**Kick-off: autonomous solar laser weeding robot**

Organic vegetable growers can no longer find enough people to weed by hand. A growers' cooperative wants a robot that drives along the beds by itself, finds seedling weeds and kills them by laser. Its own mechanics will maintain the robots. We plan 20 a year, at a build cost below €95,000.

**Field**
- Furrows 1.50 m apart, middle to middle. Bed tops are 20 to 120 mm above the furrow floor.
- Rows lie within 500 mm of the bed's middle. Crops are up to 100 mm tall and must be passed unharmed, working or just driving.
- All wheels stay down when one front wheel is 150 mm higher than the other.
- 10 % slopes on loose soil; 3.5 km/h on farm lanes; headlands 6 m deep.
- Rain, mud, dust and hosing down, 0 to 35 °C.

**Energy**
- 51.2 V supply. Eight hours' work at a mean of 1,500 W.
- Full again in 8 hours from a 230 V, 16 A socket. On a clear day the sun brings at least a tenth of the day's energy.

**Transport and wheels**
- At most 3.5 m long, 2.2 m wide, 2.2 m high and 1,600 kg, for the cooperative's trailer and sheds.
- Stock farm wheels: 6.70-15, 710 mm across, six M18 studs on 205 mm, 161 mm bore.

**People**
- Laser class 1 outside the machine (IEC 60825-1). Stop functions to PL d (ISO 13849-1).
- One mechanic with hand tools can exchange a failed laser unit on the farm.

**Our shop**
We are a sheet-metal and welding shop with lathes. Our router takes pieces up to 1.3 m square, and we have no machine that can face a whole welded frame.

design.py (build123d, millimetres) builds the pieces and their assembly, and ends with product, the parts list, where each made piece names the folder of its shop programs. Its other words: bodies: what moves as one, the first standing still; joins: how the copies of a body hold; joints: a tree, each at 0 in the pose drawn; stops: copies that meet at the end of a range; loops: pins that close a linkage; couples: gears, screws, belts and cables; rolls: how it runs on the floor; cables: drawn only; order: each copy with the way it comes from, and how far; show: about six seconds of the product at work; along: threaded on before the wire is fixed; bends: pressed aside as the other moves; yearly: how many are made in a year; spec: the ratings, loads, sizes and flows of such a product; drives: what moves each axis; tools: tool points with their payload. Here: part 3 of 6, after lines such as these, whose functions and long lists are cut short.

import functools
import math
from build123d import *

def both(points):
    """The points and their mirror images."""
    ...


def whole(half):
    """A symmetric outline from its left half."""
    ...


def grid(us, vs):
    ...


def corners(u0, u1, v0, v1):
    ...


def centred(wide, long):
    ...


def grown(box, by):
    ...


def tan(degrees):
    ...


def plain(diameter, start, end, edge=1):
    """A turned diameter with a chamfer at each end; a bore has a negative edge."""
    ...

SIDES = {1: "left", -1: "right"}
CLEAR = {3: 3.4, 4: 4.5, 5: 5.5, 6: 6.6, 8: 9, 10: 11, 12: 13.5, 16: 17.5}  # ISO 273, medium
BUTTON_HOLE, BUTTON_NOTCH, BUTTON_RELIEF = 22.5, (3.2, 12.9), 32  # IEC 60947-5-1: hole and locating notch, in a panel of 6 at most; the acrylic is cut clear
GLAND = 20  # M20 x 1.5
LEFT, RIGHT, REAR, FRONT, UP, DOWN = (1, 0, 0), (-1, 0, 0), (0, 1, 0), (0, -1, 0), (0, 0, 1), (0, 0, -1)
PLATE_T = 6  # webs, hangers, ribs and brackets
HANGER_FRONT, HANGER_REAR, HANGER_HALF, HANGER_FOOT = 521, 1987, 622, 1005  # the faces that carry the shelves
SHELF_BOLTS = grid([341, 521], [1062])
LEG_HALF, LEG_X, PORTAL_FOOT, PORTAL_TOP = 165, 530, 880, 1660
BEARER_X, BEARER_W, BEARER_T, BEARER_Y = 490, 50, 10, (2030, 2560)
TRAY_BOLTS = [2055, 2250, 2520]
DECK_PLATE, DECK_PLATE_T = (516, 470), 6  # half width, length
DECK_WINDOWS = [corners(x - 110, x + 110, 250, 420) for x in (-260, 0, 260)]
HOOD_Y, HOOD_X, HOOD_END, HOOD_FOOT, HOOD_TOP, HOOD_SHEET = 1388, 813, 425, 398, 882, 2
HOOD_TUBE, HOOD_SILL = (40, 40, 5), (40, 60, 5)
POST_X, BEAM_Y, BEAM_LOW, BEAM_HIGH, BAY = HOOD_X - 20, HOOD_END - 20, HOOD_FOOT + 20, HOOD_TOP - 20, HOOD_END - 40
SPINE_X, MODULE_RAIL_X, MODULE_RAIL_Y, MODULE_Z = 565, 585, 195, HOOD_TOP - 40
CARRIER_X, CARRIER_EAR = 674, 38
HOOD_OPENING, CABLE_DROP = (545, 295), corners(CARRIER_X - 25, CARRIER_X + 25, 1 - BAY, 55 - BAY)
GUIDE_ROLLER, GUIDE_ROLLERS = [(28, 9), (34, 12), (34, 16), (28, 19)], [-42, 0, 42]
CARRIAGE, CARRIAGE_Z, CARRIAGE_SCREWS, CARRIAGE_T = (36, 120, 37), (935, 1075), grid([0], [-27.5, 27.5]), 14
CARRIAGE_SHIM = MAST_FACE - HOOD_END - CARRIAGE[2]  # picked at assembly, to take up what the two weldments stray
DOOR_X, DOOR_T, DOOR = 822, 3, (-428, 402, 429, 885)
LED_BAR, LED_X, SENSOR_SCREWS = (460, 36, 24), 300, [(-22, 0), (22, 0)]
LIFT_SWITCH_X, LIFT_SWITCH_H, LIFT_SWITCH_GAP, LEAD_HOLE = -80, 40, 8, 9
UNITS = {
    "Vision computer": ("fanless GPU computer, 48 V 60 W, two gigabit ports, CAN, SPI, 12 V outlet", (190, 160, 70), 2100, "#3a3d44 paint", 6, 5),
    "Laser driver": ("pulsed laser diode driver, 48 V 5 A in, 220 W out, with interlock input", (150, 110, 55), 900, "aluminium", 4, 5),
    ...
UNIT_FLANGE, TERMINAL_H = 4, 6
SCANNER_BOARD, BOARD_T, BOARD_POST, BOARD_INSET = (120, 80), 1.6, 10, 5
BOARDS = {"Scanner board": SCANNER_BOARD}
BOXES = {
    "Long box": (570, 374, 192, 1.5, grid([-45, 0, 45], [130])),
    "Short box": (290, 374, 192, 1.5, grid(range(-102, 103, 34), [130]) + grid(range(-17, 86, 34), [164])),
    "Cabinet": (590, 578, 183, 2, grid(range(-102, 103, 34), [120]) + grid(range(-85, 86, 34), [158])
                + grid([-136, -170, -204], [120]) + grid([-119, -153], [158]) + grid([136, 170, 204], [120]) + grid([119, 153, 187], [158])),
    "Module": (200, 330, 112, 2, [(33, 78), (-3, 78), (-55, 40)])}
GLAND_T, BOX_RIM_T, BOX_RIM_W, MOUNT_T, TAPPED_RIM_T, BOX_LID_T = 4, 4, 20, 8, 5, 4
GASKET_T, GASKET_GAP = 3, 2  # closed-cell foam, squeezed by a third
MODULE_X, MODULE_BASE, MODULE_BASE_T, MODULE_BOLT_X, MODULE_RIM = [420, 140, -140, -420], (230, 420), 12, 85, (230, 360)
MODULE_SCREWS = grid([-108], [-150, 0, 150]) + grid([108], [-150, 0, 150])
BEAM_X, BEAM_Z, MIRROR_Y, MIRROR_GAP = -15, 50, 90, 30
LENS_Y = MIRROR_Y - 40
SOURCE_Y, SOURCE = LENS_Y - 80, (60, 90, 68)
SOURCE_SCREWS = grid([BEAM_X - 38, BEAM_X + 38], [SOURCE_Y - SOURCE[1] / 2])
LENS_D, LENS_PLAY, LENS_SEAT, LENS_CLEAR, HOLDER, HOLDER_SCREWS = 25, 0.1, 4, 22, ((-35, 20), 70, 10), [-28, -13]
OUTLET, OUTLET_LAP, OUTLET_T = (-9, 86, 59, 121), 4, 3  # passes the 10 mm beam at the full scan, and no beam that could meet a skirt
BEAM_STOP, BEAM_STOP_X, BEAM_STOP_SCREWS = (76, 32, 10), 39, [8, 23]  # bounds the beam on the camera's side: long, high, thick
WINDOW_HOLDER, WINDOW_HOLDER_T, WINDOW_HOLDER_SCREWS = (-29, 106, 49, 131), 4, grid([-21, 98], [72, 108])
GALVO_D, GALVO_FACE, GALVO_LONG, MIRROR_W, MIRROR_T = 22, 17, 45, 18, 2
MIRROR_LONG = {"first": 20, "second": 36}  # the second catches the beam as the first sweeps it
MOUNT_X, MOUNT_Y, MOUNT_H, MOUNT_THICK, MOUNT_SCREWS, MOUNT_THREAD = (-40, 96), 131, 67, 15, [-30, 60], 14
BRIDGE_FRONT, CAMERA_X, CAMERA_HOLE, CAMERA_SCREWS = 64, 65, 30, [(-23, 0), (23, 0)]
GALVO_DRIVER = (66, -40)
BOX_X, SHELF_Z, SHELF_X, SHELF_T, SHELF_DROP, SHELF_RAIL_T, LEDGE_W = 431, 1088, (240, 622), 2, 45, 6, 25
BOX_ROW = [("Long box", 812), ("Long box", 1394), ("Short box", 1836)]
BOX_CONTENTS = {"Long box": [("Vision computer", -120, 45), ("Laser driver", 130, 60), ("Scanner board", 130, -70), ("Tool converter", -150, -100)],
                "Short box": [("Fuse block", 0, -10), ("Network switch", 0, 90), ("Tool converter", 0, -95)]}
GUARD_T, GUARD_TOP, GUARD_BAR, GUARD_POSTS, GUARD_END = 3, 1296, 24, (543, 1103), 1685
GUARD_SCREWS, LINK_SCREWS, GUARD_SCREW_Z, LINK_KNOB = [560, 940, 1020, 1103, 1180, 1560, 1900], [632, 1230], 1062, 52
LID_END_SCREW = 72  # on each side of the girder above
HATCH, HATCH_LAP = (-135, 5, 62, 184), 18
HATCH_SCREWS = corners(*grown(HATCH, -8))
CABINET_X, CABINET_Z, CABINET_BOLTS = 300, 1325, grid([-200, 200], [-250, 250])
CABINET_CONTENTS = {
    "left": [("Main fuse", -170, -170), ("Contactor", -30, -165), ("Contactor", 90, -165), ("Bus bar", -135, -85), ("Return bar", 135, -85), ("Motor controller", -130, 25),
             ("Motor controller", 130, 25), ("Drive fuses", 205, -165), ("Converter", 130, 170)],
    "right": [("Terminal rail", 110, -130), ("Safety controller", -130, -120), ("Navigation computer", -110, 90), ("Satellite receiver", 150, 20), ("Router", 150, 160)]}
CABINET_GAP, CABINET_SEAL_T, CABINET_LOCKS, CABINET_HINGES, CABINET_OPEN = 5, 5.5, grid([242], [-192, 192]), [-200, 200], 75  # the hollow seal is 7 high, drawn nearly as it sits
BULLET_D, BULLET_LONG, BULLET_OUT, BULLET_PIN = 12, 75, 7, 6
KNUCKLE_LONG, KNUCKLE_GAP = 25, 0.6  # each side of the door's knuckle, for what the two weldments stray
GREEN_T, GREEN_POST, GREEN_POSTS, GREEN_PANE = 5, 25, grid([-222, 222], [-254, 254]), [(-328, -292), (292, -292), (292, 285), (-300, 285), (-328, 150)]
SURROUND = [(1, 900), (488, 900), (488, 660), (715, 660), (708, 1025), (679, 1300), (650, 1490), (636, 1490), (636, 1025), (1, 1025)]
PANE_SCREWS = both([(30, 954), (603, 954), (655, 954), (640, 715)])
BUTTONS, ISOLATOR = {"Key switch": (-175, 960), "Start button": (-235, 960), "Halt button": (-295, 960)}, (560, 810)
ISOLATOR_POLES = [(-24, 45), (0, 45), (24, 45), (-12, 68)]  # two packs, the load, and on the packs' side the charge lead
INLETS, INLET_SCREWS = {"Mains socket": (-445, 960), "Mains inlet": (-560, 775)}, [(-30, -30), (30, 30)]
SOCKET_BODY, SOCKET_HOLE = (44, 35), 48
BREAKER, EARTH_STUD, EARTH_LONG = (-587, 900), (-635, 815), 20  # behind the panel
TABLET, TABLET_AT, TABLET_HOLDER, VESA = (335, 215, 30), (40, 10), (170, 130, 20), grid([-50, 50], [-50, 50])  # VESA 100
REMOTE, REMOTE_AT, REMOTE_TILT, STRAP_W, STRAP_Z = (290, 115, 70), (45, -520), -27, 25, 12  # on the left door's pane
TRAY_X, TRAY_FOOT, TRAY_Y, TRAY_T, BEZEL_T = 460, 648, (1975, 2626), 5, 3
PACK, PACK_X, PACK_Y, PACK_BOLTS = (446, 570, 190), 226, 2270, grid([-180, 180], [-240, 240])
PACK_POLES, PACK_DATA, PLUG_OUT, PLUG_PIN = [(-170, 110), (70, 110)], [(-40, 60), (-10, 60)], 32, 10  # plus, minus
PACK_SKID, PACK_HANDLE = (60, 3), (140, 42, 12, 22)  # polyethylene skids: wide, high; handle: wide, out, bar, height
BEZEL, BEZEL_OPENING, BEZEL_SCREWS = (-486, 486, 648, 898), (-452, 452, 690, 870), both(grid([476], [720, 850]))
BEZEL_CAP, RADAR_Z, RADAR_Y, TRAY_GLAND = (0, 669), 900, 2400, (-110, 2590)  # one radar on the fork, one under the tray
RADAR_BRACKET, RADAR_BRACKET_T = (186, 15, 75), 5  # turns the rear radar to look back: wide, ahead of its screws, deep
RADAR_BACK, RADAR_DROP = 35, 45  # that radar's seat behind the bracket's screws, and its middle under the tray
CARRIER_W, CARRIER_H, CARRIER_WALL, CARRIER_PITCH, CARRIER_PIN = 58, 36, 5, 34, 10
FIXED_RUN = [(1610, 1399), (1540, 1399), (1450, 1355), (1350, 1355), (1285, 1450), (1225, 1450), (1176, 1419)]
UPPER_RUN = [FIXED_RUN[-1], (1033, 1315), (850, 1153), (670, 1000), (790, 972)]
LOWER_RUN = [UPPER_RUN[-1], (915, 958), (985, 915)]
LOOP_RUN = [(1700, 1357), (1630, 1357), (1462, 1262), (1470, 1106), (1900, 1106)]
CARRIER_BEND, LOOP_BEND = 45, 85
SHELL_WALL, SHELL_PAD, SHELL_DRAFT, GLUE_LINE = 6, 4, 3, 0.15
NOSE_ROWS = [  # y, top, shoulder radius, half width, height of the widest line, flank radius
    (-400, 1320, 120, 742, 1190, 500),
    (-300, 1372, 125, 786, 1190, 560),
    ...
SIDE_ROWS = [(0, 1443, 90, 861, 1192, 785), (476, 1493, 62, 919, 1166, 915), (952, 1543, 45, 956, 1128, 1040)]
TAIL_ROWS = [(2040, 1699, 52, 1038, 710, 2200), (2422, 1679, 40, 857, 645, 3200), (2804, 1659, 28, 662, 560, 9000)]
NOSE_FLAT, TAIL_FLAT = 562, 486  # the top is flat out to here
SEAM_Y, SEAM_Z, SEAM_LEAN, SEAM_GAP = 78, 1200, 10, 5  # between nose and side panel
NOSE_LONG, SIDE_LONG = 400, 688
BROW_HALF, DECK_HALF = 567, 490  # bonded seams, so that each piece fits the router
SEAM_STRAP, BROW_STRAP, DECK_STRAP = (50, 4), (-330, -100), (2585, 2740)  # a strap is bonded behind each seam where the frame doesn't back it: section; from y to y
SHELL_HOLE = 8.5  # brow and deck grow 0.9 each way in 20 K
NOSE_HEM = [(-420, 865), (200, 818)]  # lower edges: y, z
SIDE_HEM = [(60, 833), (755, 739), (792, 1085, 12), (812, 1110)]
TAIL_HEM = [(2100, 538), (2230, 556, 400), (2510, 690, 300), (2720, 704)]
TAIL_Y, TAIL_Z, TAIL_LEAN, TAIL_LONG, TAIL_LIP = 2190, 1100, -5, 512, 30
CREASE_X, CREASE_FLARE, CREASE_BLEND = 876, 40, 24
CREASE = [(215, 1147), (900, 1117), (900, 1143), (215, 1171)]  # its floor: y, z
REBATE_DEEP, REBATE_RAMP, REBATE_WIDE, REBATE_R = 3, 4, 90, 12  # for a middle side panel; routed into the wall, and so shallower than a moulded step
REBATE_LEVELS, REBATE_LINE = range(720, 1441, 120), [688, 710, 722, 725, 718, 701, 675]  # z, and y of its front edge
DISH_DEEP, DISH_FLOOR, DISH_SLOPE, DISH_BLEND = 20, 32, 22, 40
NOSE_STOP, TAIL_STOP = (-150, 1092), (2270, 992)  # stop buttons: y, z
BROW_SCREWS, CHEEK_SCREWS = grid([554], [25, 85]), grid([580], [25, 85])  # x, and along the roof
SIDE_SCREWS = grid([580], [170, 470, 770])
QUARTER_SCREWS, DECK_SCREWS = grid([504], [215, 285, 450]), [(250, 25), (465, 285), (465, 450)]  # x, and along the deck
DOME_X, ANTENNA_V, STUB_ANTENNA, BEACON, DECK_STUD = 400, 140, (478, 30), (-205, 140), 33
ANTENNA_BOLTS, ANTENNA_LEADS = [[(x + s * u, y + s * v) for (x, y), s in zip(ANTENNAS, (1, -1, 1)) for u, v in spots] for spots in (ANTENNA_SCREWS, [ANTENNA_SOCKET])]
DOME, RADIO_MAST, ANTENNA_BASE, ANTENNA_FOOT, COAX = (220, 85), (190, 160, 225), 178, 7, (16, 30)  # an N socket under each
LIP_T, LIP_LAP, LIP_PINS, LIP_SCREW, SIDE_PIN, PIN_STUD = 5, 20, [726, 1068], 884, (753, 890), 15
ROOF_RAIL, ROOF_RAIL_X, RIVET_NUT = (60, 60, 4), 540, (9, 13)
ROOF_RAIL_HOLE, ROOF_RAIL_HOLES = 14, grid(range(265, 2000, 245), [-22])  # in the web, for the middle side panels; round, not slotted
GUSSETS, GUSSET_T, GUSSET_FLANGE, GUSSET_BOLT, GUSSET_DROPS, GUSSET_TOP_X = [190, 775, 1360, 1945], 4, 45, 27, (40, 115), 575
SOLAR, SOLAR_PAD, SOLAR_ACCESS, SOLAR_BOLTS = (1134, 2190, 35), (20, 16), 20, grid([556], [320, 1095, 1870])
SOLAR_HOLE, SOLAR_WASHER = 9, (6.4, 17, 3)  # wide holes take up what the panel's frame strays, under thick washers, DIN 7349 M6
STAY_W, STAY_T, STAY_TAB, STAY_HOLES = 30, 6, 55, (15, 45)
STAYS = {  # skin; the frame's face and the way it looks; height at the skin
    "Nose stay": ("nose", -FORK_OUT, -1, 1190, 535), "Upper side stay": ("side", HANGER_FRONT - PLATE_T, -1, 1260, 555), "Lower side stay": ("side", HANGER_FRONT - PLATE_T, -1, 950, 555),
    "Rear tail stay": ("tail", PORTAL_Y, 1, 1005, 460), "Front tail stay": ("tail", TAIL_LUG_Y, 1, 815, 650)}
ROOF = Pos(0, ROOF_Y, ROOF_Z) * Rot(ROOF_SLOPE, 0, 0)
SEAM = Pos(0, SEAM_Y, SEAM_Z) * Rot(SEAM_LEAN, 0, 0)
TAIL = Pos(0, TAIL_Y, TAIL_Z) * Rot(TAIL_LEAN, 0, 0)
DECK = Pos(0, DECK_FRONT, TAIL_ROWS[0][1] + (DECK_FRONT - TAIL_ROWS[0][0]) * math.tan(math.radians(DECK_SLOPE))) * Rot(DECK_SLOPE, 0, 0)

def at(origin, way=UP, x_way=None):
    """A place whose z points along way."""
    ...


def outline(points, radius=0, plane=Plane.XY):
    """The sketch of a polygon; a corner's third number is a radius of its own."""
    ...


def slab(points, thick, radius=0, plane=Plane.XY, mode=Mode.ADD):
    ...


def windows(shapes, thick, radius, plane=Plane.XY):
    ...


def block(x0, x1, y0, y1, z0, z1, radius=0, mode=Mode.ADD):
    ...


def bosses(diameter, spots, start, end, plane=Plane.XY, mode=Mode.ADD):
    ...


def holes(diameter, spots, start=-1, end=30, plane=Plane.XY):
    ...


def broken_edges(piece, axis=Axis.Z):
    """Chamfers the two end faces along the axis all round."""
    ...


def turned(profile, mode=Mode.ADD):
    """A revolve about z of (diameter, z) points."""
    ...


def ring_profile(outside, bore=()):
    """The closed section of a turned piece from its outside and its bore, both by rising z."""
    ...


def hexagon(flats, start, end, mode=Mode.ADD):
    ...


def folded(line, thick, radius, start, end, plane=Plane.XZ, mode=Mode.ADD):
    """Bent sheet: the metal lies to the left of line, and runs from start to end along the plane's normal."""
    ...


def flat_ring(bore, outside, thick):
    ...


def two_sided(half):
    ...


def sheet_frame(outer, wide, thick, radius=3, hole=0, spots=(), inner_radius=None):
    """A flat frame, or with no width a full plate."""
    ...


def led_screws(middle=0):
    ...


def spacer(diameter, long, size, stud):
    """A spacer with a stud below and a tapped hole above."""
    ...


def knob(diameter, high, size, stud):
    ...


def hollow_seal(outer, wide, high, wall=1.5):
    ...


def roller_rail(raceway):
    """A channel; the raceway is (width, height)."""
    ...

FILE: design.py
def make_floating_rail():
    return roller_rail(GUIDE_ROLLER[1:2])


def make_carriage():
    wide, long, high = CARRIAGE
    with BuildPart() as roller:
        turned(ring_profile([*GUIDE_ROLLER, (12, GUIDE_ROLLER[-1][1]), (12, high - CARRIAGE_T)]))
    with BuildPart() as carriage:  # its three sealed rollers are drawn fast
        block(*centred(wide, long), high - CARRIAGE_T, high, 3)
        with Locations(*grid([0], GUIDE_ROLLERS)):
            add(roller.part)
        holes(8, CARRIAGE_SCREWS, high - CARRIAGE_T, high)
    return carriage.part


def make_carriage_shim():
    return sheet_frame(centred(CARRIAGE[0], 85), 0, CARRIAGE_SHIM, 3, CLEAR[8], CARRIAGE_SCREWS)


def make_led_bar():
    long, wide, high = LED_BAR
    with BuildPart() as bar:
        block(-long / 2 - 20, long / 2 + 20, -12, 12, 0, UNIT_FLANGE, 3)
        slab(whole([(wide / 2, 0), (wide / 2, high, 8)]), long, plane=Plane.YZ.offset(-long / 2))
        holes(CLEAR[5], led_screws())
    return bar.part


def make_height_sensor():
    with BuildPart() as sensor:
        block(-30, 30, -15, 15, 0, UNIT_FLANGE, 5)
        bosses(30, [(0, 0)], 0, 55)
        holes(CLEAR[5], SENSOR_SCREWS)
    return sensor.part


def make_lead_grommet():
    with BuildPart() as grommet:
        turned([(5.4, -HOOD_TUBE[0]), (LEAD_HOLE - 1, -HOOD_TUBE[0]), (LEAD_HOLE + 0.2, 2 - HOOD_TUBE[0]), (LEAD_HOLE + 0.2, 0), (14, 0), (14, 3, 1), (5.4, 3)])
    return grommet.part


def make_lift_switch():
    with BuildPart() as switch:
        block(-30, 30, -13, 13, 0, UNIT_FLANGE, 3)
        block(-15, 15, -18, 18, 0, LIFT_SWITCH_H, 3)
        holes(CLEAR[5], SENSOR_SCREWS)
    return switch.part


def make_door_switch():
    with BuildPart() as switch:
        block(-30, 30, -13, 13, 0, UNIT_FLANGE, 3)
        block(-13, 13, -25, 25, 0, 26, 3)
        holes(CLEAR[5], SENSOR_SCREWS)
    return switch.part


# ---- Bought units, boards and sealed boxes


def unit_screws(name, middle=(0, 0)):
    (wide, long, _), grams = UNITS[name][1:3]
    return [(middle[0] + s * (wide / 2 + 9), middle[1] + y) for s in SIDES for y in ((15 - long / 2, long / 2 - 15) if grams > 3000 else (0,))]


def unit_terminals(name):
    (wide, long, _), count = UNITS[name][1], UNITS[name][4]
    return [((k + 0.5 - count / 2) * (wide // count), 16 - long / 2) for k in range(count)]


def make_unit(name):
    _, (wide, long, high), _, finish, count, screw = UNITS[name]
    with BuildPart() as unit:
        block(*centred(wide + 36, long), 0, UNIT_FLANGE, 4)
        block(*centred(wide, long), UNIT_FLANGE, high, 5)
        if name == "Radiator":
            fans = both([(wide / 4, high / 2)])
            holes(190, fans, long / 2 - 20, long, Plane.XZ)
            bosses(70, fans, 0, long / 2 - 2, Plane.XZ)
        elif name.startswith("Coolant"):
            bosses(50, [(0, 15)], high, high + 20)
        elif name == "Charge box":
            bosses(40, [(-40, 20)], high, high + 8)
            block(-58, -22, 16, 24, high + 8, high + 20, 3)
        elif long >= 100 and "plastic" not in finish:
            windows([corners(x - 4, x + 4, 34 - long / 2, long) for x in range(16 - wide // 2, wide // 2 - 12, 14)], 12, 0, Plane.XY.offset(high - 12))  # fins
        if count:
            bosses(15, unit_terminals(name), high, high + TERMINAL_H)
        holes(CLEAR[screw], unit_screws(name))
    return unit.part


def board_screws(size, middle=(0, 0)):
    spots = corners(*grown(centred(*size), -BOARD_INSET))
    return [(middle[0] + x, middle[1] + y) for x, y in spots]


def make_scanner_board():
    return sheet_frame(centred(*SCANNER_BOARD), 0, BOARD_T, 0, 3.2, board_screws(SCANNER_BOARD))


def make_board_post():
    return spacer(5.5, BOARD_POST, 3, 6)


def tub(kind, bolt=0, spots=()):
    wide, long, high, wall, _ = BOXES[kind]
    with BuildPart() as body:
        folded([(-wide / 2, high), (-wide / 2, 0), (wide / 2, 0), (wide / 2, high)], wall, wall, -long / 2, long / 2)
        if spots:
            holes(CLEAR[bolt], spots)
    return body.part


def box_end(kind, with_glands=False, thick=0):
    wide, _, high, wall, spots = BOXES[kind]
    with BuildPart() as end:
        slab(whole([(wide / 2 - wall, wall, wall), (wide / 2 - wall, high)]), GLAND_T if with_glands else thick or wall)
        if with_glands:
            holes(GLAND, spots)
    return end.part


def mounting_plate(kind, contents, hole, spots):
    with BuildPart() as plate:
        block(*grown(centred(*BOXES[kind][:2]), -BOX_RIM_W - 3), 0, MOUNT_T, 8)
        holes(hole, spots)
        for name, *middle in contents:
            holes(*((UNITS[name][5], unit_screws(name, middle)) if name in UNITS else (3, board_screws(BOARDS[name], middle))))
    return plate.part


# ---- Laser modules


def make_module_base():
    with BuildPart() as base:
        block(*centred(*MODULE_BASE), 0, MODULE_BASE_T, 10)
        block(*OUTLET, 0, MODULE_BASE_T, 5, Mode.SUBTRACT)
        holes(CLEAR[5], both(grid([MODULE_BOLT_X], [-MODULE_RAIL_Y, MODULE_RAIL_Y])))
        holes(5, MODULE_SCREWS + SOURCE_SCREWS + WINDOW_HOLDER_SCREWS + [(GALVO_DRIVER[0], GALVO_DRIVER[1] + u) for u, _ in unit_screws("Galvo driver")])
        holes(CLEAR[5], optics_screws())
    return base.part


def optics_screws():
    return grid([BEAM_X + x for x in HOLDER_SCREWS], [LENS_Y]) + grid(MOUNT_SCREWS, [MOUNT_Y + MOUNT_THICK / 2])


def make_outlet_window():
    return sheet_frame(grown(OUTLET, OUTLET_LAP), 0, OUTLET_T)


def outlet_frame(thick):
    with BuildPart() as frame:
        block(*WINDOW_HOLDER, 0, thick, 16)
        block(*OUTLET, 0, thick, 5, Mode.SUBTRACT)
        holes(CLEAR[5], WINDOW_HOLDER_SCREWS)
    return frame.part


def make_window_holder():
    return outlet_frame(WINDOW_HOLDER_T)


def make_window_gasket():
    return outlet_frame(GASKET_T)


def make_beam_stop():
    long, high, thick = BEAM_STOP
    with BuildPart() as stop:
        block(-long, 0, 0, high, 0, thick)
        holes(5, grid(BEAM_STOP_SCREWS, [thick / 2]), -MOUNT_THREAD, 0, Plane.YZ)
    return stop.part


def make_laser_source():
    wide, long, high = SOURCE
    with BuildPart() as source:
        block(BEAM_X - 46, BEAM_X + 46, SOURCE_Y - long, SOURCE_Y - 8, 0, UNIT_FLANGE, 4)
        block(BEAM_X - wide / 2, BEAM_X + wide / 2, SOURCE_Y - long, SOURCE_Y - 8, UNIT_FLANGE, high, 3)
        bosses(26, [(BEAM_X, BEAM_Z)], -SOURCE_Y, 8 - SOURCE_Y, Plane.XZ)
        holes(14, [(BEAM_X, BEAM_Z)], -SOURCE_Y, 4 - SOURCE_Y, Plane.XZ)
        bosses(13, module_entries()[:2], long - SOURCE_Y, long - SOURCE_Y + 14, Plane.XZ)  # 10 mm coolant couplings
        holes(CLEAR[5], SOURCE_SCREWS)
    return source.part


def module_entries():
    """x and z of the glands, with the cover upside down on the base."""
    return [(-x, GASKET_GAP + BOX_RIM_T + BOXES["Module"][2] - z) for x, z in BOXES["Module"][4]]


def make_lens_holder():
    (x0, x1), high, thick = HOLDER
    with BuildPart() as holder:
        slab([(x0, 0), (x1, 0), (x1, high, 10), (x0, high, 10)], thick)
        holes(LENS_CLEAR, [(0, BEAM_Z)])
        holes(LENS_D + LENS_PLAY, [(0, BEAM_Z)], thick - LENS_SEAT)
        holes(5, grid(HOLDER_SCREWS, [thick / 2]), -MOUNT_THREAD, 0, Plane.XZ)
    return holder.part


def make_focusing_lens():
    with BuildPart() as lens:
        with BuildSketch(Plane.XZ):
            with BuildLine():
                Polyline((0, 3.2), (0, 0), (LENS_D / 2, 0), (LENS_D / 2, 3))
                TangentArc((0, 3.2), (LENS_D / 2, 3), tangent=(1, 0))
            make_face()
        revolve(axis=Axis.Z)
    return lens.part


def make_scanner_post():
    with BuildPart() as post:
        block(*MOUNT_X, 0, MOUNT_H, 0, MOUNT_THICK)
        holes(GALVO_D, [(BEAM_X + MIRROR_GAP, BEAM_Z)])
        holes(CLEAR[5], grid([BEAM_STOP_X], BEAM_STOP_SCREWS))
        holes(4, [(BEAM_X + MIRROR_GAP, MOUNT_THICK / 2)], -MOUNT_H, -BEAM_Z, Plane.XZ)
        for start in (0, MOUNT_H - MOUNT_THREAD):
            holes(5, grid(MOUNT_SCREWS, [MOUNT_THICK / 2]), -start - MOUNT_THREAD, -start, Plane.XZ)
    return post.part


def make_scanner_bridge():
    with BuildPart() as bridge:
        block(*MOUNT_X, BRIDGE_FRONT, MOUNT_Y + MOUNT_THICK, 0, MOUNT_THICK, 4)
        holes(GALVO_D, [(BEAM_X, MIRROR_Y)])
        holes(CAMERA_HOLE, [(CAMERA_X, MIRROR_Y)])
        holes(CLEAR[5], optics_screws()[2:])
        holes(5, [(CAMERA_X + u, MIRROR_Y + v) for u, v in CAMERA_SCREWS])
        holes(4, [(BEAM_X, MOUNT_THICK / 2)], -MIRROR_Y, -BRIDGE_FRONT, Plane.XZ)
    return bridge.part


def make_galvo_body():
    with BuildPart() as body:
        turned(ring_profile(plain(GALVO_D - 0.02, GALVO_FACE, GALVO_FACE + GALVO_LONG, 0.5)))
        turned([(0, 0), (4.06, 0), (4.06, GALVO_FACE + 4.95), (9.06, GALVO_FACE + 4.95), (9.06, GALVO_FACE + 30.05), (0, GALVO_FACE + 30.05)], Mode.SUBTRACT)
    return body.part


def galvo_rotor(long):
    root = MIRROR_LONG["first"] / 2
    with BuildPart() as rotor:
        turned([(0, root - 1), (6, root - 1), (6, root + 3), (4, root + 3), (4, GALVO_FACE + 5), (9, GALVO_FACE + 5), (9, GALVO_FACE + 30), (0, GALVO_FACE + 30)])
        slab(corners(-MIRROR_W / 2, MIRROR_W / 2, root - long, root), MIRROR_T, 4, Plane.XZ.offset(-MIRROR_T / 2))
    return rotor.part


def make_first_mirror():
    return galvo_rotor(MIRROR_LONG["first"])


def make_second_mirror():
    return galvo_rotor(MIRROR_LONG["second"])


def make_aiming_camera():
    with BuildPart() as camera:
        block(*centred(58, 29), 0, UNIT_FLANGE, 3)
        block(*centred(29, 29), UNIT_FLANGE, 30, 2)
        turned([(0, -38), (22, -38), (24, -42), (28, -42), (28, 0), (0, 0)])
        holes(CLEAR[5], CAMERA_SCREWS)
    return camera.part


def make_set_screw():
    with BuildPart() as screw:
        turned([(0, -6), (3.1, -6), (4, -5.5), (4, 0), (0, 0)])
        hexagon(2, -2.3, 0, Mode.SUBTRACT)
    return screw.part


def make_module_tub():
    return tub("Module")


def make_module_gland_end():
    return box_end("Module", True)


def make_module_end():
    return box_end("Module")


def make_module_rim():
    return sheet_frame(centred(*MODULE_RIM), 18, BOX_RIM_T, 3, CLEAR[5], MODULE_SCREWS)


def make_module_gasket():
    return sheet_frame(centred(*MODULE_RIM), 18, GASKET_T, 3, CLEAR[5], MODULE_SCREWS)


# ---- White boxes


def box_bolts(kind):
    return corners(*grown(centred(*BOXES[kind][:2]), -38))


def lid_screws(kind):
    u, v = [size / 2 - BOX_RIM_W / 2 for size in BOXES[kind][:2]]
    bays = round(u / 90 + 0.4)
    return grid([u * (2 * k / bays - 1) for k in range(bays + 1)], [-v, v]) + grid([-u, u], [-LID_END_SCREW, LID_END_SCREW])


def box_layer(kind, wide, thick, hole):
    return sheet_frame(centred(*BOXES[kind][:2]), wide, thick, 3, hole, lid_screws(kind))


def make_long_box_tub():
    return tub("Long box", 6, box_bolts("Long box"))


def make_long_box_gland_end():
    return box_end("Long box", True)


def make_long_box_end():
    return box_end("Long box")


def make_long_box_rim():
    return box_layer("Long box", BOX_RIM_W, TAPPED_RIM_T, 5)


def make_long_box_gasket():
    return box_layer("Long box", BOX_RIM_W, GASKET_T, CLEAR[5])


def make_long_box_lid():
    return box_layer("Long box", 0, BOX_LID_T, CLEAR[5])


def make_long_box_plate():
    return mounting_plate("Long box", BOX_CONTENTS["Long box"], 6, box_bolts("Long box"))


def make_short_box_tub():
    return tub("Short box", 6, box_bolts("Short box"))


def make_short_box_gland_end():
    return box_end("Short box", True)


def make_short_box_end():
    with BuildPart() as end:
        add(box_end("Short box", thick=GLAND_T))
        block(*grown(HATCH, -HATCH_LAP), 0, GLAND_T, 8, Mode.SUBTRACT)
        holes(4, HATCH_SCREWS)
    return end.part


def make_short_box_rim():
    return box_layer("Short box", BOX_RIM_W, TAPPED_RIM_T, 5)


def make_short_box_gasket():
    return box_layer("Short box", BOX_RIM_W, GASKET_T, CLEAR[5])


def make_short_box_lid():
    return box_layer("Short box", 0, BOX_LID_T, CLEAR[5])


def make_short_box_plate():
    return mounting_plate("Short box", BOX_CONTENTS["Short box"], 6, box_bolts("Short box"))


def make_fuse_hatch():
    return sheet_frame(HATCH, 0, HOOD_SHEET, 4, CLEAR[4], HATCH_SCREWS)


def make_hatch_gasket():
    return sheet_frame(HATCH, HATCH_LAP, GASKET_T, 4, CLEAR[4], HATCH_SCREWS, 8)


def shelf_bolts():
    """x from the boxes' middle, and y."""
    return [(v, y + u) for kind, y in BOX_ROW for u, v in box_bolts(kind)]


def make_shelf():
    half = (SHELF_X[1] - SHELF_X[0]) / 2
    with BuildPart() as shelf:  # it lies on its back
        folded([(HANGER_FRONT, SHELF_DROP), (HANGER_FRONT, 0), (HANGER_REAR, 0), (HANGER_REAR, SHELF_DROP)], SHELF_T, SHELF_T, -half, half, Plane.YZ)
        holes(CLEAR[6], shelf_bolts())
        holes(CLEAR[6], [(x - BOX_X, SHELF_Z - z) for x, z in SHELF_BOLTS], -HANGER_REAR, 0, Plane.XZ)
    return shelf.part


def make_shelf_rail():
    return sheet_frame((HANGER_FRONT + SHELF_T, HANGER_REAR - SHELF_T, SHELF_Z - SHELF_DROP, SHELF_Z - SHELF_T), 0, SHELF_RAIL_T, 3, 6, grid(GUARD_SCREWS + LINK_SCREWS, [GUARD_SCREW_Z]))


def make_box_guard():
    (first, second), foot, half = GUARD_POSTS, SHELF_Z - SHELF_DROP, GUARD_BAR / 2
    with BuildPart() as guard:
        slab([(first - half, foot), (HANGER_REAR - 5, foot), (HANGER_REAR - 5, SHELF_Z), (GUARD_END + 5, SHELF_Z), (GUARD_END + 5, GUARD_TOP), (first - half, GUARD_TOP)], GUARD_T, 3)
        windows([corners(a + half, b, SHELF_Z, GUARD_TOP - half) for a, b in ((first, second - half), (second, GUARD_END - 5))], GUARD_T, 3)
        broken_edges(guard)
        holes(CLEAR[6], grid(GUARD_SCREWS + LINK_SCREWS, [GUARD_SCREW_Z]))
    return guard.part


def make_shelf_ledge():
    return sheet_frame(centred(SHELF_X[1] - SHELF_X[0] - 20, LEDGE_W), 0, PLATE_T)


def make_lifting_link():
    with BuildPart() as link:  # with its knob, a hand grip for the shelf; it has no eye for a hook
        slab(whole([(12, -13, 10), (19, 68, 16)]), SHELF_RAIL_T)
        holes(CLEAR[6], [(0, 0)])
        holes(6, [(0, LINK_KNOB)])
    return link.part


def make_link_knob():
    return knob(26, 11, 6, SHELF_RAIL_T)

# ---- Rear wall


def make_cabinet_tub():
    return tub("Cabinet", 8, CABINET_BOLTS)


def make_cabinet_gland_end():
    return box_end("Cabinet", True)


def make_cabinet_end():
    return box_end("Cabinet")


def make_cabinet_rim():
    return sheet_frame(centred(*BOXES["Cabinet"][:2]), BOX_RIM_W, BOX_RIM_T)


def make_cabinet_seal():
    return hollow_seal(grown(centred(*BOXES["Cabinet"][:2]), -4), 14, CABINET_SEAL_T)


def make_left_cabinet_plate():
    return mounting_plate("Cabinet", CABINET_CONTENTS["left"], CLEAR[8], CABINET_BOLTS)


def make_right_cabinet_plate():
    return mounting_plate("Cabinet", CABINET_CONTENTS["right"], CLEAR[8], CABINET_BOLTS)


def make_cabinet_door():
    with BuildPart() as door:
        block(*centred(*BOXES["Cabinet"][:2]), 0, DOOR_T, 3)
        holes(BUTTON_HOLE, CABINET_LOCKS)
    return door.part


def weld_knuckle(lug, bore):
    """A third of a hinge along y, with its welding lug."""
    half = KNUCKLE_LONG / 2
    with BuildPart() as knuckle:
        bosses(BULLET_D, [(0, 0)], -half, half, Plane.XZ)
        block(0, BULLET_OUT, -half, half, *lug)
        holes(bore, [(0, 0)], -half, half, Plane.XZ)
    return knuckle.part


def make_rim_knuckle():
    return weld_knuckle((-CABINET_GAP / 2 - BOX_RIM_T, -CABINET_GAP / 2), BULLET_PIN - 0.06)


def make_door_knuckle():
    return weld_knuckle((CABINET_GAP / 2, CABINET_GAP / 2 + DOOR_T), BULLET_PIN + 0.1)


def make_hinge_pin():
    seat = 1.5 * KNUCKLE_LONG + KNUCKLE_GAP
    tip = seat - BULLET_LONG
    with BuildPart() as pin:
        turned([(0, tip), (BULLET_PIN - 1, tip), (BULLET_PIN, tip + 1), (BULLET_PIN, seat), (BULLET_D, seat), (BULLET_D, seat + 4, 3), (0, seat + 4)])
    return pin.part


def door_pane(side):
    with BuildPart() as pane:
        slab([(x, side * y) for x, y in GREEN_PANE], GREEN_T, 8)
        holes(6, GREEN_POSTS)
        holes(40, CABINET_LOCKS)
        if side > 0:
            holes(5, [(TABLET_AT[0] + u, TABLET_AT[1] + v) for u, v in VESA])
    return pane.part


def make_left_door_pane():
    return door_pane(1)


def make_right_door_pane():
    return door_pane(-1)


def make_pane_post():
    with BuildPart() as post:
        bosses(12, [(0, 0)], 0, GREEN_POST)
        holes(5, [(0, 0)], GREEN_POST / 2, GREEN_POST)
    return post.part


def inlet_screws():
    return [(x + u, z + v) for x, z in INLETS.values() for u, v in INLET_SCREWS]


def surround(side):
    with BuildPart() as pane:
        slab([(side * x, z) for x, z in SURROUND], GREEN_T, 5)
        for size, spots in ((7, PANE_SCREWS + inlet_screws()), (BUTTON_RELIEF, [*BUTTONS.values(), ISOLATOR, INLETS["Mains inlet"]])):
            holes(size, [spot for spot in spots if side * spot[0] > 0])
        if side < 0:
            holes(SOCKET_HOLE, [INLETS["Mains socket"]])
    return pane.part


def make_left_surround():
    return surround(1)


def make_right_surround():
    return surround(-1)


def panel_device(head, deep=45, keyed=False):
    """A head on a threaded barrel that holds the contacts."""
    with BuildPart() as device:
        turned([(0, -deep), (20, -deep), (20, -22), (22, -22), (22, 0), (29, 0), *head])
        if keyed:
            block(0.2 - BUTTON_NOTCH[0] / 2, BUTTON_NOTCH[0] / 2 - 0.2, 0, BUTTON_NOTCH[1] - 0.3, -3, 0)
    return device.part


def make_start_button():
    return panel_device([(29, 10, 1), (23, 10), (23, 13, 1), (0, 13)], keyed=True)


def make_halt_button():
    return panel_device([(29, 10, 1), (23, 10), (23, 18, 1), (0, 18)], keyed=True)


def make_key_switch():
    with BuildPart() as switch:
        add(make_start_button())
        slab(corners(-11, 11, 10, 38), 2.4, 5, Plane.YZ.offset(-1.2))
    return switch.part


def make_stop_button():
    return panel_device([(29, 9), (22, 9), (22, 14), (40, 16), (40, 26, 4), (0, 29)])


def make_isolator_knob():
    return panel_device([(29, 8), (16, 8), (16, 28), (56, 32), (56, 44, 5), (0, 48)], 24)


def make_isolator_body():
    with BuildPart() as body:
        block(*centred(76, 60), 0, 80, 6)
        holes(22, [(0, 0)], 0, 20)
        bosses(16, ISOLATOR_POLES, -42, 0, Plane.XZ)
    return body.part


def make_mains_socket():
    with BuildPart() as socket:
        block(*centred(75, 75), 0, UNIT_FLANGE, 8)
        turned([(0, 0), (60, 0), (60, 26), (66, 26), (66, 34, 4), (0, 36)])
        bosses(SOCKET_BODY[0], [(0, 0)], -SOCKET_BODY[1], 0)
        block(-14, 14, 26, 42, UNIT_FLANGE, 34, 3)  # the lid's hinge
        holes(CLEAR[5], [(-u, v) for u, v in INLET_SCREWS])
    return socket.part


def make_mains_inlet():
    with BuildPart() as inlet:  # IEC 60309, 16 A
        block(*centred(80, 90), 0, UNIT_FLANGE, 6)
        slab([(-40, 0), (42, 0), (42, 45, 8), (20, 92, 10), (-40, 92)], 46, plane=Plane.YZ.offset(-23))
        bosses(66, [(0, 60)], -15, 62, Plane.XZ)
        holes(CLEAR[5], [(-u, v) for u, v in INLET_SCREWS], 0, UNIT_FLANGE)
        holes(12, [(-u, v) for u, v in INLET_SCREWS], UNIT_FLANGE, 100)
    return inlet.part


def make_earth_stud():
    with BuildPart() as stud:
        turned([(0, 0), (14, 0), (14, 6), (6, 6), (6, EARTH_LONG), (0, EARTH_LONG)])
        hexagon(10, 8, 14)
    return stud.part


def make_inlet_cap():
    with BuildPart() as cap:
        bosses(62, [(0, 60)], 62, 105, Plane.XZ)
        fillet(cap.edges().sort_by(Axis.Y)[0], 4)
    return cap.part


def tablet_tongue(face, play, mode):
    """The T on the tablet's back, which drops into its holder from above."""
    section = whole([(22 + play, face), (22 + play, face - 3 + play), (30 + play, face - 3 + play), (30 + play, face - 6 - play)])
    slab(section, TABLET_HOLDER[1] / 2 + 30, plane=Plane.XZ.offset(-TABLET_HOLDER[1] / 2), mode=mode)


def make_tablet_holder():
    with BuildPart() as holder:
        block(*centred(*TABLET_HOLDER[:2]), 0, TABLET_HOLDER[2], 10)
        tablet_tongue(TABLET_HOLDER[2], 0.1, Mode.SUBTRACT)
        holes(4, VESA, 0, 10)
    return holder.part


def make_tablet():
    wide, high, thick = TABLET
    with BuildPart() as tablet:
        block(*centred(wide, high), 0, thick, 18)
        fillet(tablet.edges().group_by(Axis.Z)[-1], 5)
        for x, y in corners(*grown(centred(wide, high), -20)):  # corner bumpers
            block(x - 24, x + 24, y - 24, y + 24, 0, thick + 2, 14)
        for x in (-70, 0, 70):  # grip ribs
            block(x - 20, x + 20, -high / 2 - 3, high / 2 + 3, 4, thick - 6, 2)
        block(-wide / 2 - 14, 0, -40, 40, 2, thick - 8, 6)  # port cover
        block(*grown(centred(wide, high), -18), thick - 2, thick + 2, 4, Mode.SUBTRACT)
        tablet_tongue(0, 0, Mode.ADD)
    return tablet.part


def make_remote():
    wide, long, high = REMOTE
    with BuildPart() as remote:
        block(*centred(wide, long), 0, high, 20)
        fillet(remote.edges().group_by(Axis.Z)[-1], 8)
        block(*grown(centred(wide, long), -16), high - 14, high, 8, Mode.SUBTRACT)
        bosses(16, both([(80, 0)]), high - 14, high + 12)  # joysticks
        bosses(30, [(0, 0)], high - 14, high)  # radio stop
        block(-wide / 2, wide / 2, 0, long / 2 + 70, 0, 7, 20)  # bail
        block(7 - wide / 2, wide / 2 - 7, long / 2, long / 2 + 63, 0, 7, 13, Mode.SUBTRACT)
    return remote.part


def make_remote_strap():
    tilt = Pos(*REMOTE_AT) * Rot(0, 0, REMOTE_TILT)
    ends = [tuple((tilt * Pos(x, REMOTE[1] / 2 + 55)).position)[:2] for x in (-120, 115)]
    x0, x1, y0, y1 = [middle + v for middle, v in zip([TABLET_AT[0]] * 2 + [TABLET_AT[1]] * 2, centred(*TABLET_HOLDER[:2]))]
    with BuildPart() as strap:
        folded([ends[0], (x0, y0), (x0, y1), (x1, y1), (x1, y0), ends[1]], STRAP_W, 10, STRAP_Z - 2, STRAP_Z, Plane.XY)
        for s, top, end in ((-1, (x0, y0), ends[0]), (1, (x1, y0), ends[1])):
            leg = Plane(at((*top, STRAP_Z - 4), UP, tuple(Vector(end) - Vector(top))) * Pos(0, s * STRAP_W / 2))
            slab(corners(205 + 25 * s, 235 + 25 * s, -17, 17), 6, 4, leg)  # buckle
        slab(two_sided([(20, 30), (140, 30), (185, STRAP_W / 2 + 1)]), 5, 3, leg)  # neck pad
    return strap.part


# ---- Batteries


def tray_blank():
    high, out = PORTAL_FOOT - BEARER_T - TRAY_FOOT - TRAY_T, BEARER_X + BEARER_W / 2
    with BuildPart() as tray:
        folded([(-out, high), (-TRAY_X, high), (-TRAY_X, 0), (TRAY_X, 0), (TRAY_X, high), (out, high)], TRAY_T, TRAY_T, -TRAY_Y[1], -TRAY_Y[0])
        holes(CLEAR[8], both([(PACK_X + u, PACK_Y + v) for u, v in PACK_BOLTS]))
        holes(5, unit_screws("Safety radar", (0, RADAR_Y)))
        holes(GLAND, [TRAY_GLAND])
        holes(CLEAR[10], both(grid([BEARER_X], TRAY_BOLTS)), high, high + TRAY_T)
    return tray.part


def make_battery_tray():
    with BuildPart() as tray:
        add(tray_blank())
        broken_edges(tray, Axis.Y)
    return tray.part


def make_radar_bracket():
    wide, ahead, deep = RADAR_BRACKET
    with BuildPart() as bracket:
        folded([(-RADAR_BACK, deep), (-RADAR_BACK, 0), (ahead, 0)], RADAR_BRACKET_T, RADAR_BRACKET_T, -wide / 2, wide / 2, Plane.YZ)
        holes(CLEAR[5], unit_screws("Safety radar"))
        holes(5, unit_screws("Safety radar", (0, RADAR_DROP)), RADAR_BACK - RADAR_BRACKET_T, RADAR_BACK, Plane.XZ)
    return bracket.part


def make_battery_pack():
    wide, long, high = PACK
    with BuildPart() as pack:
        block(*centred(wide, long), PACK_SKID[1], high, 6)
        for x, _ in PACK_BOLTS[::2]:
            block(x - PACK_SKID[0] / 2, x + PACK_SKID[0] / 2, -long / 2, long / 2, 0, PACK_SKID[1])
        grip, out, bar, level = PACK_HANDLE
        folded([(grip / 2, long / 2), (grip / 2, long / 2 + out), (-grip / 2, long / 2 + out), (-grip / 2, long / 2)], bar, 6, level - bar / 2, level + bar / 2, Plane.XY)
        bosses(30, PACK_POLES, -long / 2 - 6, -long / 2, Plane.XZ)
        bosses(14, PACK_DATA, -long / 2 - 6, -long / 2, Plane.XZ)
        holes(8, PACK_BOLTS, 0, 16)
        holes(PLUG_PIN, PACK_POLES, -long / 2 - 6, 16 - long / 2, Plane.XZ)
    return pack.part


def make_battery_plug():
    with BuildPart() as plug:
        turned([(0, -14), (PLUG_PIN + 0.04, -14), (PLUG_PIN + 0.04, 6), (24, 6), (24, PLUG_OUT + 14, 4), (0, PLUG_OUT + 14)])
        bosses(20, [(0, PLUG_OUT)], 0, 50, Plane.YZ)
    return plug.part


def make_bay_bezel():
    with BuildPart() as bezel:
        block(*BEZEL, 0, BEZEL_T, 6)
        block(*BEZEL_OPENING, 0, BEZEL_T, 6, Mode.SUBTRACT)
        holes(CLEAR[6], BEZEL_SCREWS)
        holes(BUTTON_HOLE, [BEZEL_CAP])
    return bezel.part


def make_bezel_cap():
    with BuildPart() as cap:
        turned([(0, -8), (22, -8), (22, 0), (36, 0), (36, 3), (30, 6), (16, 6), (16, 4), (0, 4)])
    return cap.part


# ---- Cable carriers


def carrier_ears(end, way):
    return [(CARRIER_X + s * CARRIER_EAR, end[0] + way * 18) for s in SIDES]


def run_links(line, bend=CARRIER_BEND, start=0, end=0):
    """Where the links of a run meet: the point, the way along, and the way to its left."""
    with BuildLine() as middle:
        FilletPolyline(*line, radius=bend)
    wire = middle.wire()
    flip, long = (wire @ 0 - Vector(line[0])).length > 1, wire.length - start - end
    count = round(long / CARRIER_PITCH)
    for k in range(count + 1):
        share = (start + long * k / count) / wire.length
        ahead = -(wire % (1 - share)) if flip else wire % share
        yield wire @ (1 - share if flip else share), ahead, Vector(-ahead.Y, ahead.X)


def cheeks(pin, toward, outer):
    """The two cheeks of a hinge between runs: the outer ones have the holes, the inner ones the pins."""
    half, lap, r = CARRIER_W / 2, CARRIER_WALL / 2, CARRIER_H / 2
    for s in SIDES:
        low, high = sorted((s * half, s * (half - lap + 0.1)) if outer else (s * (half - lap - 0.1), s * (half - CARRIER_WALL)))
        plane = Plane((*pin, low), x_dir=toward, z_dir=UP)
        slab([(1 - r, 1 - r, r - 1.1), (r + 8, 1 - r), (r + 8, r - 1), (1 - r, r - 1, r - 1.1)], high - low, plane=plane)
        bosses(CARRIER_PIN + 0.2 * outer, [pin], s * (half - CARRIER_WALL), s * half, mode=Mode.SUBTRACT if outer else Mode.ADD)


def carrier_run(line, pinned, forked, bend=CARRIER_BEND, ears=0):
    half, r = CARRIER_W / 2, CARRIER_H / 2
    links = list(run_links(line, bend, (r + 2) * pinned, (r + 2) * forked))

    def band(out, notch):
        sides = [[p + ahead * u + left * s * (out - v) for k, (p, ahead, left) in enumerate(links)
                  for u, v in ([(-3, 0), (0, notch), (3, 0)] if notch and 0 < k < len(links) - 1 else [(0, 0)])] for s in SIDES]
        return [(p.X, p.Y) for p in sides[0] + sides[1][::-1]]

    with BuildPart() as run:
        slab(band(r, 8), CARRIER_W, plane=Plane.XY.offset(-half))
        slab(band(r - 3, 0), CARRIER_W - 2 * CARRIER_WALL, plane=Plane.XY.offset(CARRIER_WALL - half), mode=Mode.SUBTRACT)
        holes(7, [(p.X, p.Y) for p, _, _ in links[1:-1]], -half, half)
        if pinned:
            cheeks(line[0], links[0][1], False)
        if forked:
            cheeks(line[-1], -links[-1][1], True)
        if ears:
            y, z = line[0]
            block(y - 30, y - 6, z + ears * r, z + ears * (r - 3), -CARRIER_EAR - 10, CARRIER_EAR + 10)
            holes(CLEAR[6], [(v, x - CARRIER_X) for x, v in carrier_ears(line[0], -1)], -z - r, r - z, Plane.XZ)
    return run.part


def make_carrier_fixed_run():
    return carrier_run(FIXED_RUN, False, True, ears=-1)


def make_carrier_upper_run():
    return carrier_run(UPPER_RUN, True, True)


def make_carrier_lower_run():
    return carrier_run(LOWER_RUN, True, True)


def make_service_loop():
    return carrier_run(LOOP_RUN, False, False, LOOP_BEND, 1)


def make_carrier_foot():
    (y, z), floor, half, r = LOWER_RUN[-1], HOOD_TOP + HOOD_SHEET, CARRIER_W / 2, CARRIER_H / 2
    back = HOOD_Y + CABLE_DROP[2][1]
    with BuildPart() as foot:
        block(y - 14, back + 8, floor, floor + 3, -CARRIER_EAR - 10, CARRIER_EAR + 10)
        slab([(y + r + 2, floor), (back + 3, floor), (back + 3, z + r, 33), (y + r + 2, z + r)], CARRIER_W, plane=Plane.XY.offset(-half))
        slab([(y + r, floor), (back, floor), (back, z + r - 3, 30), (y + r, z + r - 3)], CARRIER_W - 2 * CARRIER_WALL, plane=Plane.XY.offset(CARRIER_WALL - half), mode=Mode.SUBTRACT)
        cheeks((y, z), LEFT, False)
        holes(CLEAR[5], grid([HOOD_Y - BEAM_Y], [-CARRIER_EAR, CARRIER_EAR]), -floor - 3, -floor, Plane.XZ)
    return foot.part


# ---- Shell


def arch(y, top, shoulder, half, widest, flank, flat, low, in_top, in_side):
    """The shell's section at y: flat top, drafted top, shoulder and flank, set in by the wall."""
    top, half, flank, shoulder = top - in_top, half - in_side, flank - in_side, shoulder - (in_top + in_side) / 2
    fall, centre = math.radians(SHELL_DRAFT), half - flank
    rise = math.asin(((flat - centre) * math.sin(fall) + (top - widest) * math.cos(fall) - shoulder) / (flank - shoulder)) - fall
    foot, crown = math.asin((low - widest) / flank), math.pi / 2 - fall
    sx, sz = centre + (flank - shoulder) * math.cos(rise), widest + (flank - shoulder) * math.sin(rise)
    spots = [(flat, top), *[(sx + shoulder * math.cos(a), sz + shoulder * math.sin(a)) for a in (crown, (crown + rise) / 2)],
             *[(centre + flank * math.cos(a), widest + flank * math.sin(a)) for a in (rise, (rise + foot) / 2, foot)]]
    p, q = ([Vector(s * x, y, z) for x, z in spots] for s in SIDES)
    line, arc = Edge.make_line, Edge.make_three_point_arc
    return Wire([line(q[0], p[0]), line(p[0], p[1]), arc(*p[1:4]), arc(*p[3:]), line(p[5], q[5]), arc(*q[:2:-1]), arc(*q[3:0:-1]), line(q[1], q[0])])


@functools.cache
def hull(which, wall=0):
    """The solid skin of the nose, the sides or the tail, or the room inside its wall."""
    rows, flat, low = {"nose": (NOSE_ROWS, NOSE_FLAT, 730), "side": (SIDE_ROWS, NOSE_FLAT, 550), "tail": (TAIL_ROWS, TAIL_FLAT, 450)}[which]
    sections = []
    for k, row in enumerate(rows):
        a, b = rows[max(k - 1, 0)], rows[min(k + 1, len(rows) - 1)]
        sections.append(arch(*row, flat, low - wall, *[wall * math.hypot(1, (b[i] - a[i]) / (b[0] - a[0])) for i in (1, 3)]))
    return Solid.make_loft(sections)


@functools.cache
def on_skin(which, y, z, wall=0):
    """The point of the left flank at y and z, and its outward normal."""
    return max(hull(which, wall).find_intersection_points(Axis((0, y, z), LEFT)), key=lambda hit: hit[0].X)


def flank_place(which, spot, side=1, sunk=0, wall=0):
    p, n = on_skin(which, *spot, wall)
    p, n = Vector(side * p.X, p.Y, p.Z), Vector(side * n.X, n.Y, n.Z)
    return Location(Plane(p - n * sunk, x_dir=Vector(UP).cross(n), z_dir=n))


def dented(which, wall, dent, blend):
    """The skin with a dent whose rim is blended in."""
    skin = hull(which, wall)
    with BuildPart() as body:
        add(skin)
        add(dent, mode=Mode.SUBTRACT)
        flank = min(skin.faces(), key=lambda face: face.distance_to(on_skin(which, 0, 1000, wall)[0]))
        fillet([edge for edge in body.edges() if max(shape.distance_to(edge @ 0.5) for shape in (flank, dent.shell())) < 0.01], blend - wall)
    return body.part


def nose_body(wall=0):
    """The nose, with the dish that guards its stop button."""
    floor, deep = DISH_FLOOR + wall * tan(DISH_SLOPE / 2), DISH_DEEP + wall
    with BuildPart() as dish:
        turned([(0, -deep), (2 * floor, -deep, 50 + wall), (2 * floor + 2 * (deep + 5) / tan(DISH_SLOPE), 5), (0, 5)])
    return dented("nose", wall, flank_place("nose", NOSE_STOP) * dish.part, DISH_BLEND)


def rebate():
    """What the rebate takes off the side panel's rear edge; it runs out in the shoulder."""
    section = [(-REBATE_RAMP, REBATE_DEEP), (REBATE_RAMP, -REBATE_DEEP), (REBATE_WIDE, -REBATE_DEEP)]  # rearward, and outward from the skin
    rows = [[on_skin("side", y + back, z)[0] + Vector(out, 0, 0) for back, out in section] for y, z in zip(REBATE_LINE, REBATE_LEVELS)]
    rows.append([a + (c - b) * 3 for a, b, c in zip(*rows[-3:])])
    with BuildPart() as step:
        loft([outline([(a.X, a.Y), (b.X, b.Y, REBATE_R), (c.X, c.Y), (c.X + 60, c.Y), (c.X + 60, a.Y)], plane=Plane.XY.offset(a.Z)) for a, b, c in rows])
    return step.part


def side_body(wall=0):
    """The sides, with the crease that deepens toward the rear."""
    floor = outline(CREASE, 10, Plane.YZ.offset(CREASE_X - wall)).wire()
    with BuildPart() as crease:
        extrude(Face(floor.offset_2d(1 + wall * tan(45 - CREASE_FLARE / 2))), amount=110, dir=LEFT, taper=-CREASE_FLARE)
        fillet(crease.faces().sort_by(Axis.X)[0].edges(), 8 + wall)
    return dented("side", wall, crease.part, CREASE_BLEND)


def between(place, x0, x1, start, end):
    """Keeps what lies between two leaning planes."""
    slab(corners(x0, x1, start, end), 2000, plane=Plane(place).offset(-1000), mode=Mode.INTERSECT)


def under_edge(edge):
    return [*edge, (edge[-1][0] + 400, edge[-1][1]), (edge[-1][0] + 400, -400), (edge[0][0] - 400, -400), (edge[0][0] - 400, edge[0][1])]


def hem(edge):
    slab(under_edge(edge), 1200, plane=Plane.YZ, mode=Mode.SUBTRACT)


def mirrored(shape):
    with BuildPart() as other:
        add(shape.mirror(Plane.YZ))
    return other.part


def make_brow():
    with BuildPart() as brow:
        add(hull("nose"))
        between(SEAM, GLUE_LINE - BROW_HALF, BROW_HALF - GLUE_LINE, -NOSE_LONG, 0)
        add(hull("nose", SHELL_WALL), mode=Mode.SUBTRACT)
        holes(SHELL_HOLE, both(BROW_SCREWS), plane=Plane(ROOF))
    return brow.part


@functools.cache
def make_left_cheek():
    with BuildPart() as cheek:
        add(nose_body())
        between(SEAM, BROW_HALF, 1200, -NOSE_LONG, 0)
        hem(NOSE_HEM)
        add(nose_body(SHELL_WALL), mode=Mode.SUBTRACT)
        holes(SHELL_HOLE, CHEEK_SCREWS, plane=Plane(ROOF))
        holes(BUTTON_HOLE, [(0, 0)], -40, 0, Plane(flank_place("nose", NOSE_STOP)))
    return cheek.part


def make_right_cheek():
    return mirrored(make_left_cheek())


@functools.cache
def make_left_side_panel():
    with BuildPart() as panel:
        add(side_body())
        between(SEAM, BROW_HALF, 1200, SEAM_GAP, SIDE_LONG)
        hem(SIDE_HEM)
        add(side_body(SHELL_WALL), mode=Mode.SUBTRACT)
        add(rebate(), mode=Mode.SUBTRACT)
        holes(CLEAR[6], SIDE_SCREWS, plane=Plane(ROOF))
        holes(CLEAR[6], [(0, 0)], -10, 5, Plane(flank_place("side", SIDE_PIN)))
    return panel.part


def make_right_side_panel():
    return mirrored(make_left_side_panel())


@functools.cache
def make_left_quarter():
    with BuildPart() as quarter:
        add(hull("tail"))
        between(TAIL, DECK_HALF, 1200, 0, TAIL_LONG)
        hem(TAIL_HEM)
        add(hull("tail", SHELL_WALL), mode=Mode.SUBTRACT)
        holes(SHELL_HOLE, QUARTER_SCREWS, -20, 5, Plane(DECK))
        holes(BUTTON_HOLE, [(0, 0)], -20, 5, Plane(flank_place("tail", TAIL_STOP)))
    return quarter.part


def make_right_quarter():
    return mirrored(make_left_quarter())


def seam_strap(which, x, span):
    wide, thick = SEAM_STRAP
    with BuildPart() as strap:
        add(hull(which, SHELL_WALL + GLUE_LINE))
        block(x - wide / 2, x + wide / 2, *span, SEAM_Z, 2000, mode=Mode.INTERSECT)
        add(hull(which, SHELL_WALL + thick), mode=Mode.SUBTRACT)
    return strap.part


def make_left_brow_strap():
    return seam_strap("nose", BROW_HALF, BROW_STRAP)


def make_right_brow_strap():
    return mirrored(make_left_brow_strap())


def make_left_deck_strap():
    return seam_strap("tail", DECK_HALF, DECK_STRAP)


def make_right_deck_strap():
    return mirrored(make_left_deck_strap())


def lip_place(z, side=1):
    return flank_place("tail", (TAIL_Y - TAIL_LIP / 2 - (z - TAIL_Z) * tan(TAIL_LEAN), z), side, wall=SHELL_WALL)


@functools.cache
def make_left_tail_lip():
    with BuildPart() as lip:  # the rebate on which a middle side panel would lie
        add(hull("tail", SHELL_WALL))
        between(TAIL, DECK_PLATE[0] + 4, 1200, -TAIL_LIP, LIP_LAP)
        split(bisect_by=Plane(TAIL).offset(TAIL_HEM[1][1] - TAIL_Z), keep=Keep.TOP)
        add(hull("tail", SHELL_WALL + LIP_T), mode=Mode.SUBTRACT)
        for z in (*LIP_PINS, LIP_SCREW):
            holes(CLEAR[6], [(0, 0)], -10, 5, Plane(lip_place(z)))
    return lip.part


def make_right_tail_lip():
    return mirrored(make_left_tail_lip())


def make_panel_pin():
    with BuildPart() as pin:
        turned([(0, -PIN_STUD), (6, -PIN_STUD), (6, 0), (22, 0), (22, 4), (16, 4), (16, 26, 4), (0, 26)])
    return pin.part


def deck_sheet(shape, thick, screws_at):
    with BuildPart() as deck:
        slab(shape, thick)
        holes(SHELL_HOLE, both(screws_at) + ANTENNA_BOLTS)
        holes(COAX[0] + 8, ANTENNA_LEADS)
        holes(CLEAR[12], [STUB_ANTENNA, BEACON])
    return deck.part


def make_deck():
    lip, end = [(DECK.inverse() * Pos(Plane(TAIL * at((0, y, 0), REAR)).intersect(Axis(DECK.position, Plane(DECK).y_dir)))).position.Y for y in (-TAIL_LIP, TAIL_LONG)]
    return deck_sheet(whole([(BROW_HALF, 0, 10), (BROW_HALF, lip - 2, 5), (DECK_HALF - GLUE_LINE, lip - 2), (DECK_HALF - GLUE_LINE, end)]), SHELL_WALL, DECK_SCREWS)


def make_deck_mat():
    with BuildPart() as mat:
        add(deck_sheet(corners(-DECK_PLATE[0], DECK_PLATE[0], 0, DECK_PLATE[1]), SHELL_PAD, DECK_SCREWS + QUARTER_SCREWS))
        windows(DECK_WINDOWS, SHELL_PAD, 25)
    return mat.part


def make_rail_strip():
    with BuildPart() as strip:
        block(ROOF_RAIL_X, ROOF_RAIL_X + 50, 5, SIDE_SCREWS[-1][1] + 20, 0, SHELL_PAD)
        holes(CLEAR[6], BROW_SCREWS + CHEEK_SCREWS + SIDE_SCREWS)
        holes(SOLAR_PAD[0] + 1, SOLAR_BOLTS[:1])
    return strip.part


def make_rivet_nut():
    shank, long = RIVET_NUT
    with BuildPart() as nut:  # its thin flange and the bulge that setting raises are left off
        turned([(6, -long), (shank - 0.2, -long), (shank - 0.2, -5), (shank + 0.08, -4), (shank + 0.08, 0), (7, 0), (7, -4), (6, -4)])
    return nut.part


def make_rubber_washer():
    return flat_ring(6.2, 16, 2)


def stay_frame(name, side=1):
    """The place of a stay, with its origin on the skin; its length; and the way that its tab runs."""
    which, y, way, z, root = STAYS[name]
    p, n = on_skin(which, y, z, SHELL_WALL)
    far = on_skin(which, y + way * STAY_TAB * n.X, z, SHELL_WALL)[0] - p
    out = Vector(n.X, 0, n.Z).normalized()
    p -= out * GLUE_LINE
    return at((side * p.X, y, p.Z), (0, way, 0), (side * out.X, 0, out.Z)), round((p.X - root) / out.X), Vector(far.dot(out), abs(far.Y)).normalized()


def stay_holes(name):
    return [(u - stay_frame(name)[1], 0) for u in STAY_HOLES]


def stay_bolts(name):
    return [tuple((stay_frame(name)[0] * Pos(*spot)).position)[::2] for spot in stay_holes(name)]


def stay(name):
    _, long, tab = stay_frame(name)
    with BuildPart() as strip:
        folded([(-long, 0), (0, 0), (tab.X * STAY_TAB, tab.Y * STAY_TAB)], STAY_T, 1.5 * STAY_T, -STAY_W / 2, STAY_W / 2)
        holes(CLEAR[6], stay_holes(name))
    return strip.part


def make_nose_stay():
    return stay("Nose stay")


def make_upper_side_stay():
    return stay("Upper side stay")


def make_lower_side_stay():
    return stay("Lower side stay")


def make_rear_tail_stay():
    return stay("Rear tail stay")


def make_front_tail_stay():
    return stay("Front tail stay")


# ---- Roof, antennas and lamps


def make_left_roof_rail():
    (wide, high, wall), x = ROOF_RAIL, ROOF_RAIL_X
    with BuildPart() as rail:
        block(x, x + wide, 0, SOLAR[1], -high, 0)
        block(x + wall, x + wide, 0, SOLAR[1], wall - high, -wall, mode=Mode.SUBTRACT)
        holes(RIVET_NUT[0], BROW_SCREWS + CHEEK_SCREWS + SIDE_SCREWS, -wall, 0)
        holes(SOLAR_HOLE, SOLAR_BOLTS, -wall, 0)
        holes(ROOF_RAIL_HOLE, ROOF_RAIL_HOLES, x, x + wall, Plane.YZ)
        holes(SOLAR_ACCESS, SOLAR_BOLTS, -high, wall - high)  # for the screw, its washer and its driver
        holes(CLEAR[8], [(GUSSET_TOP_X, v + GUSSET_BOLT) for v in GUSSETS], -high, wall - high)
    return rail.part


def make_right_roof_rail():
    return mirrored(make_left_roof_rail())
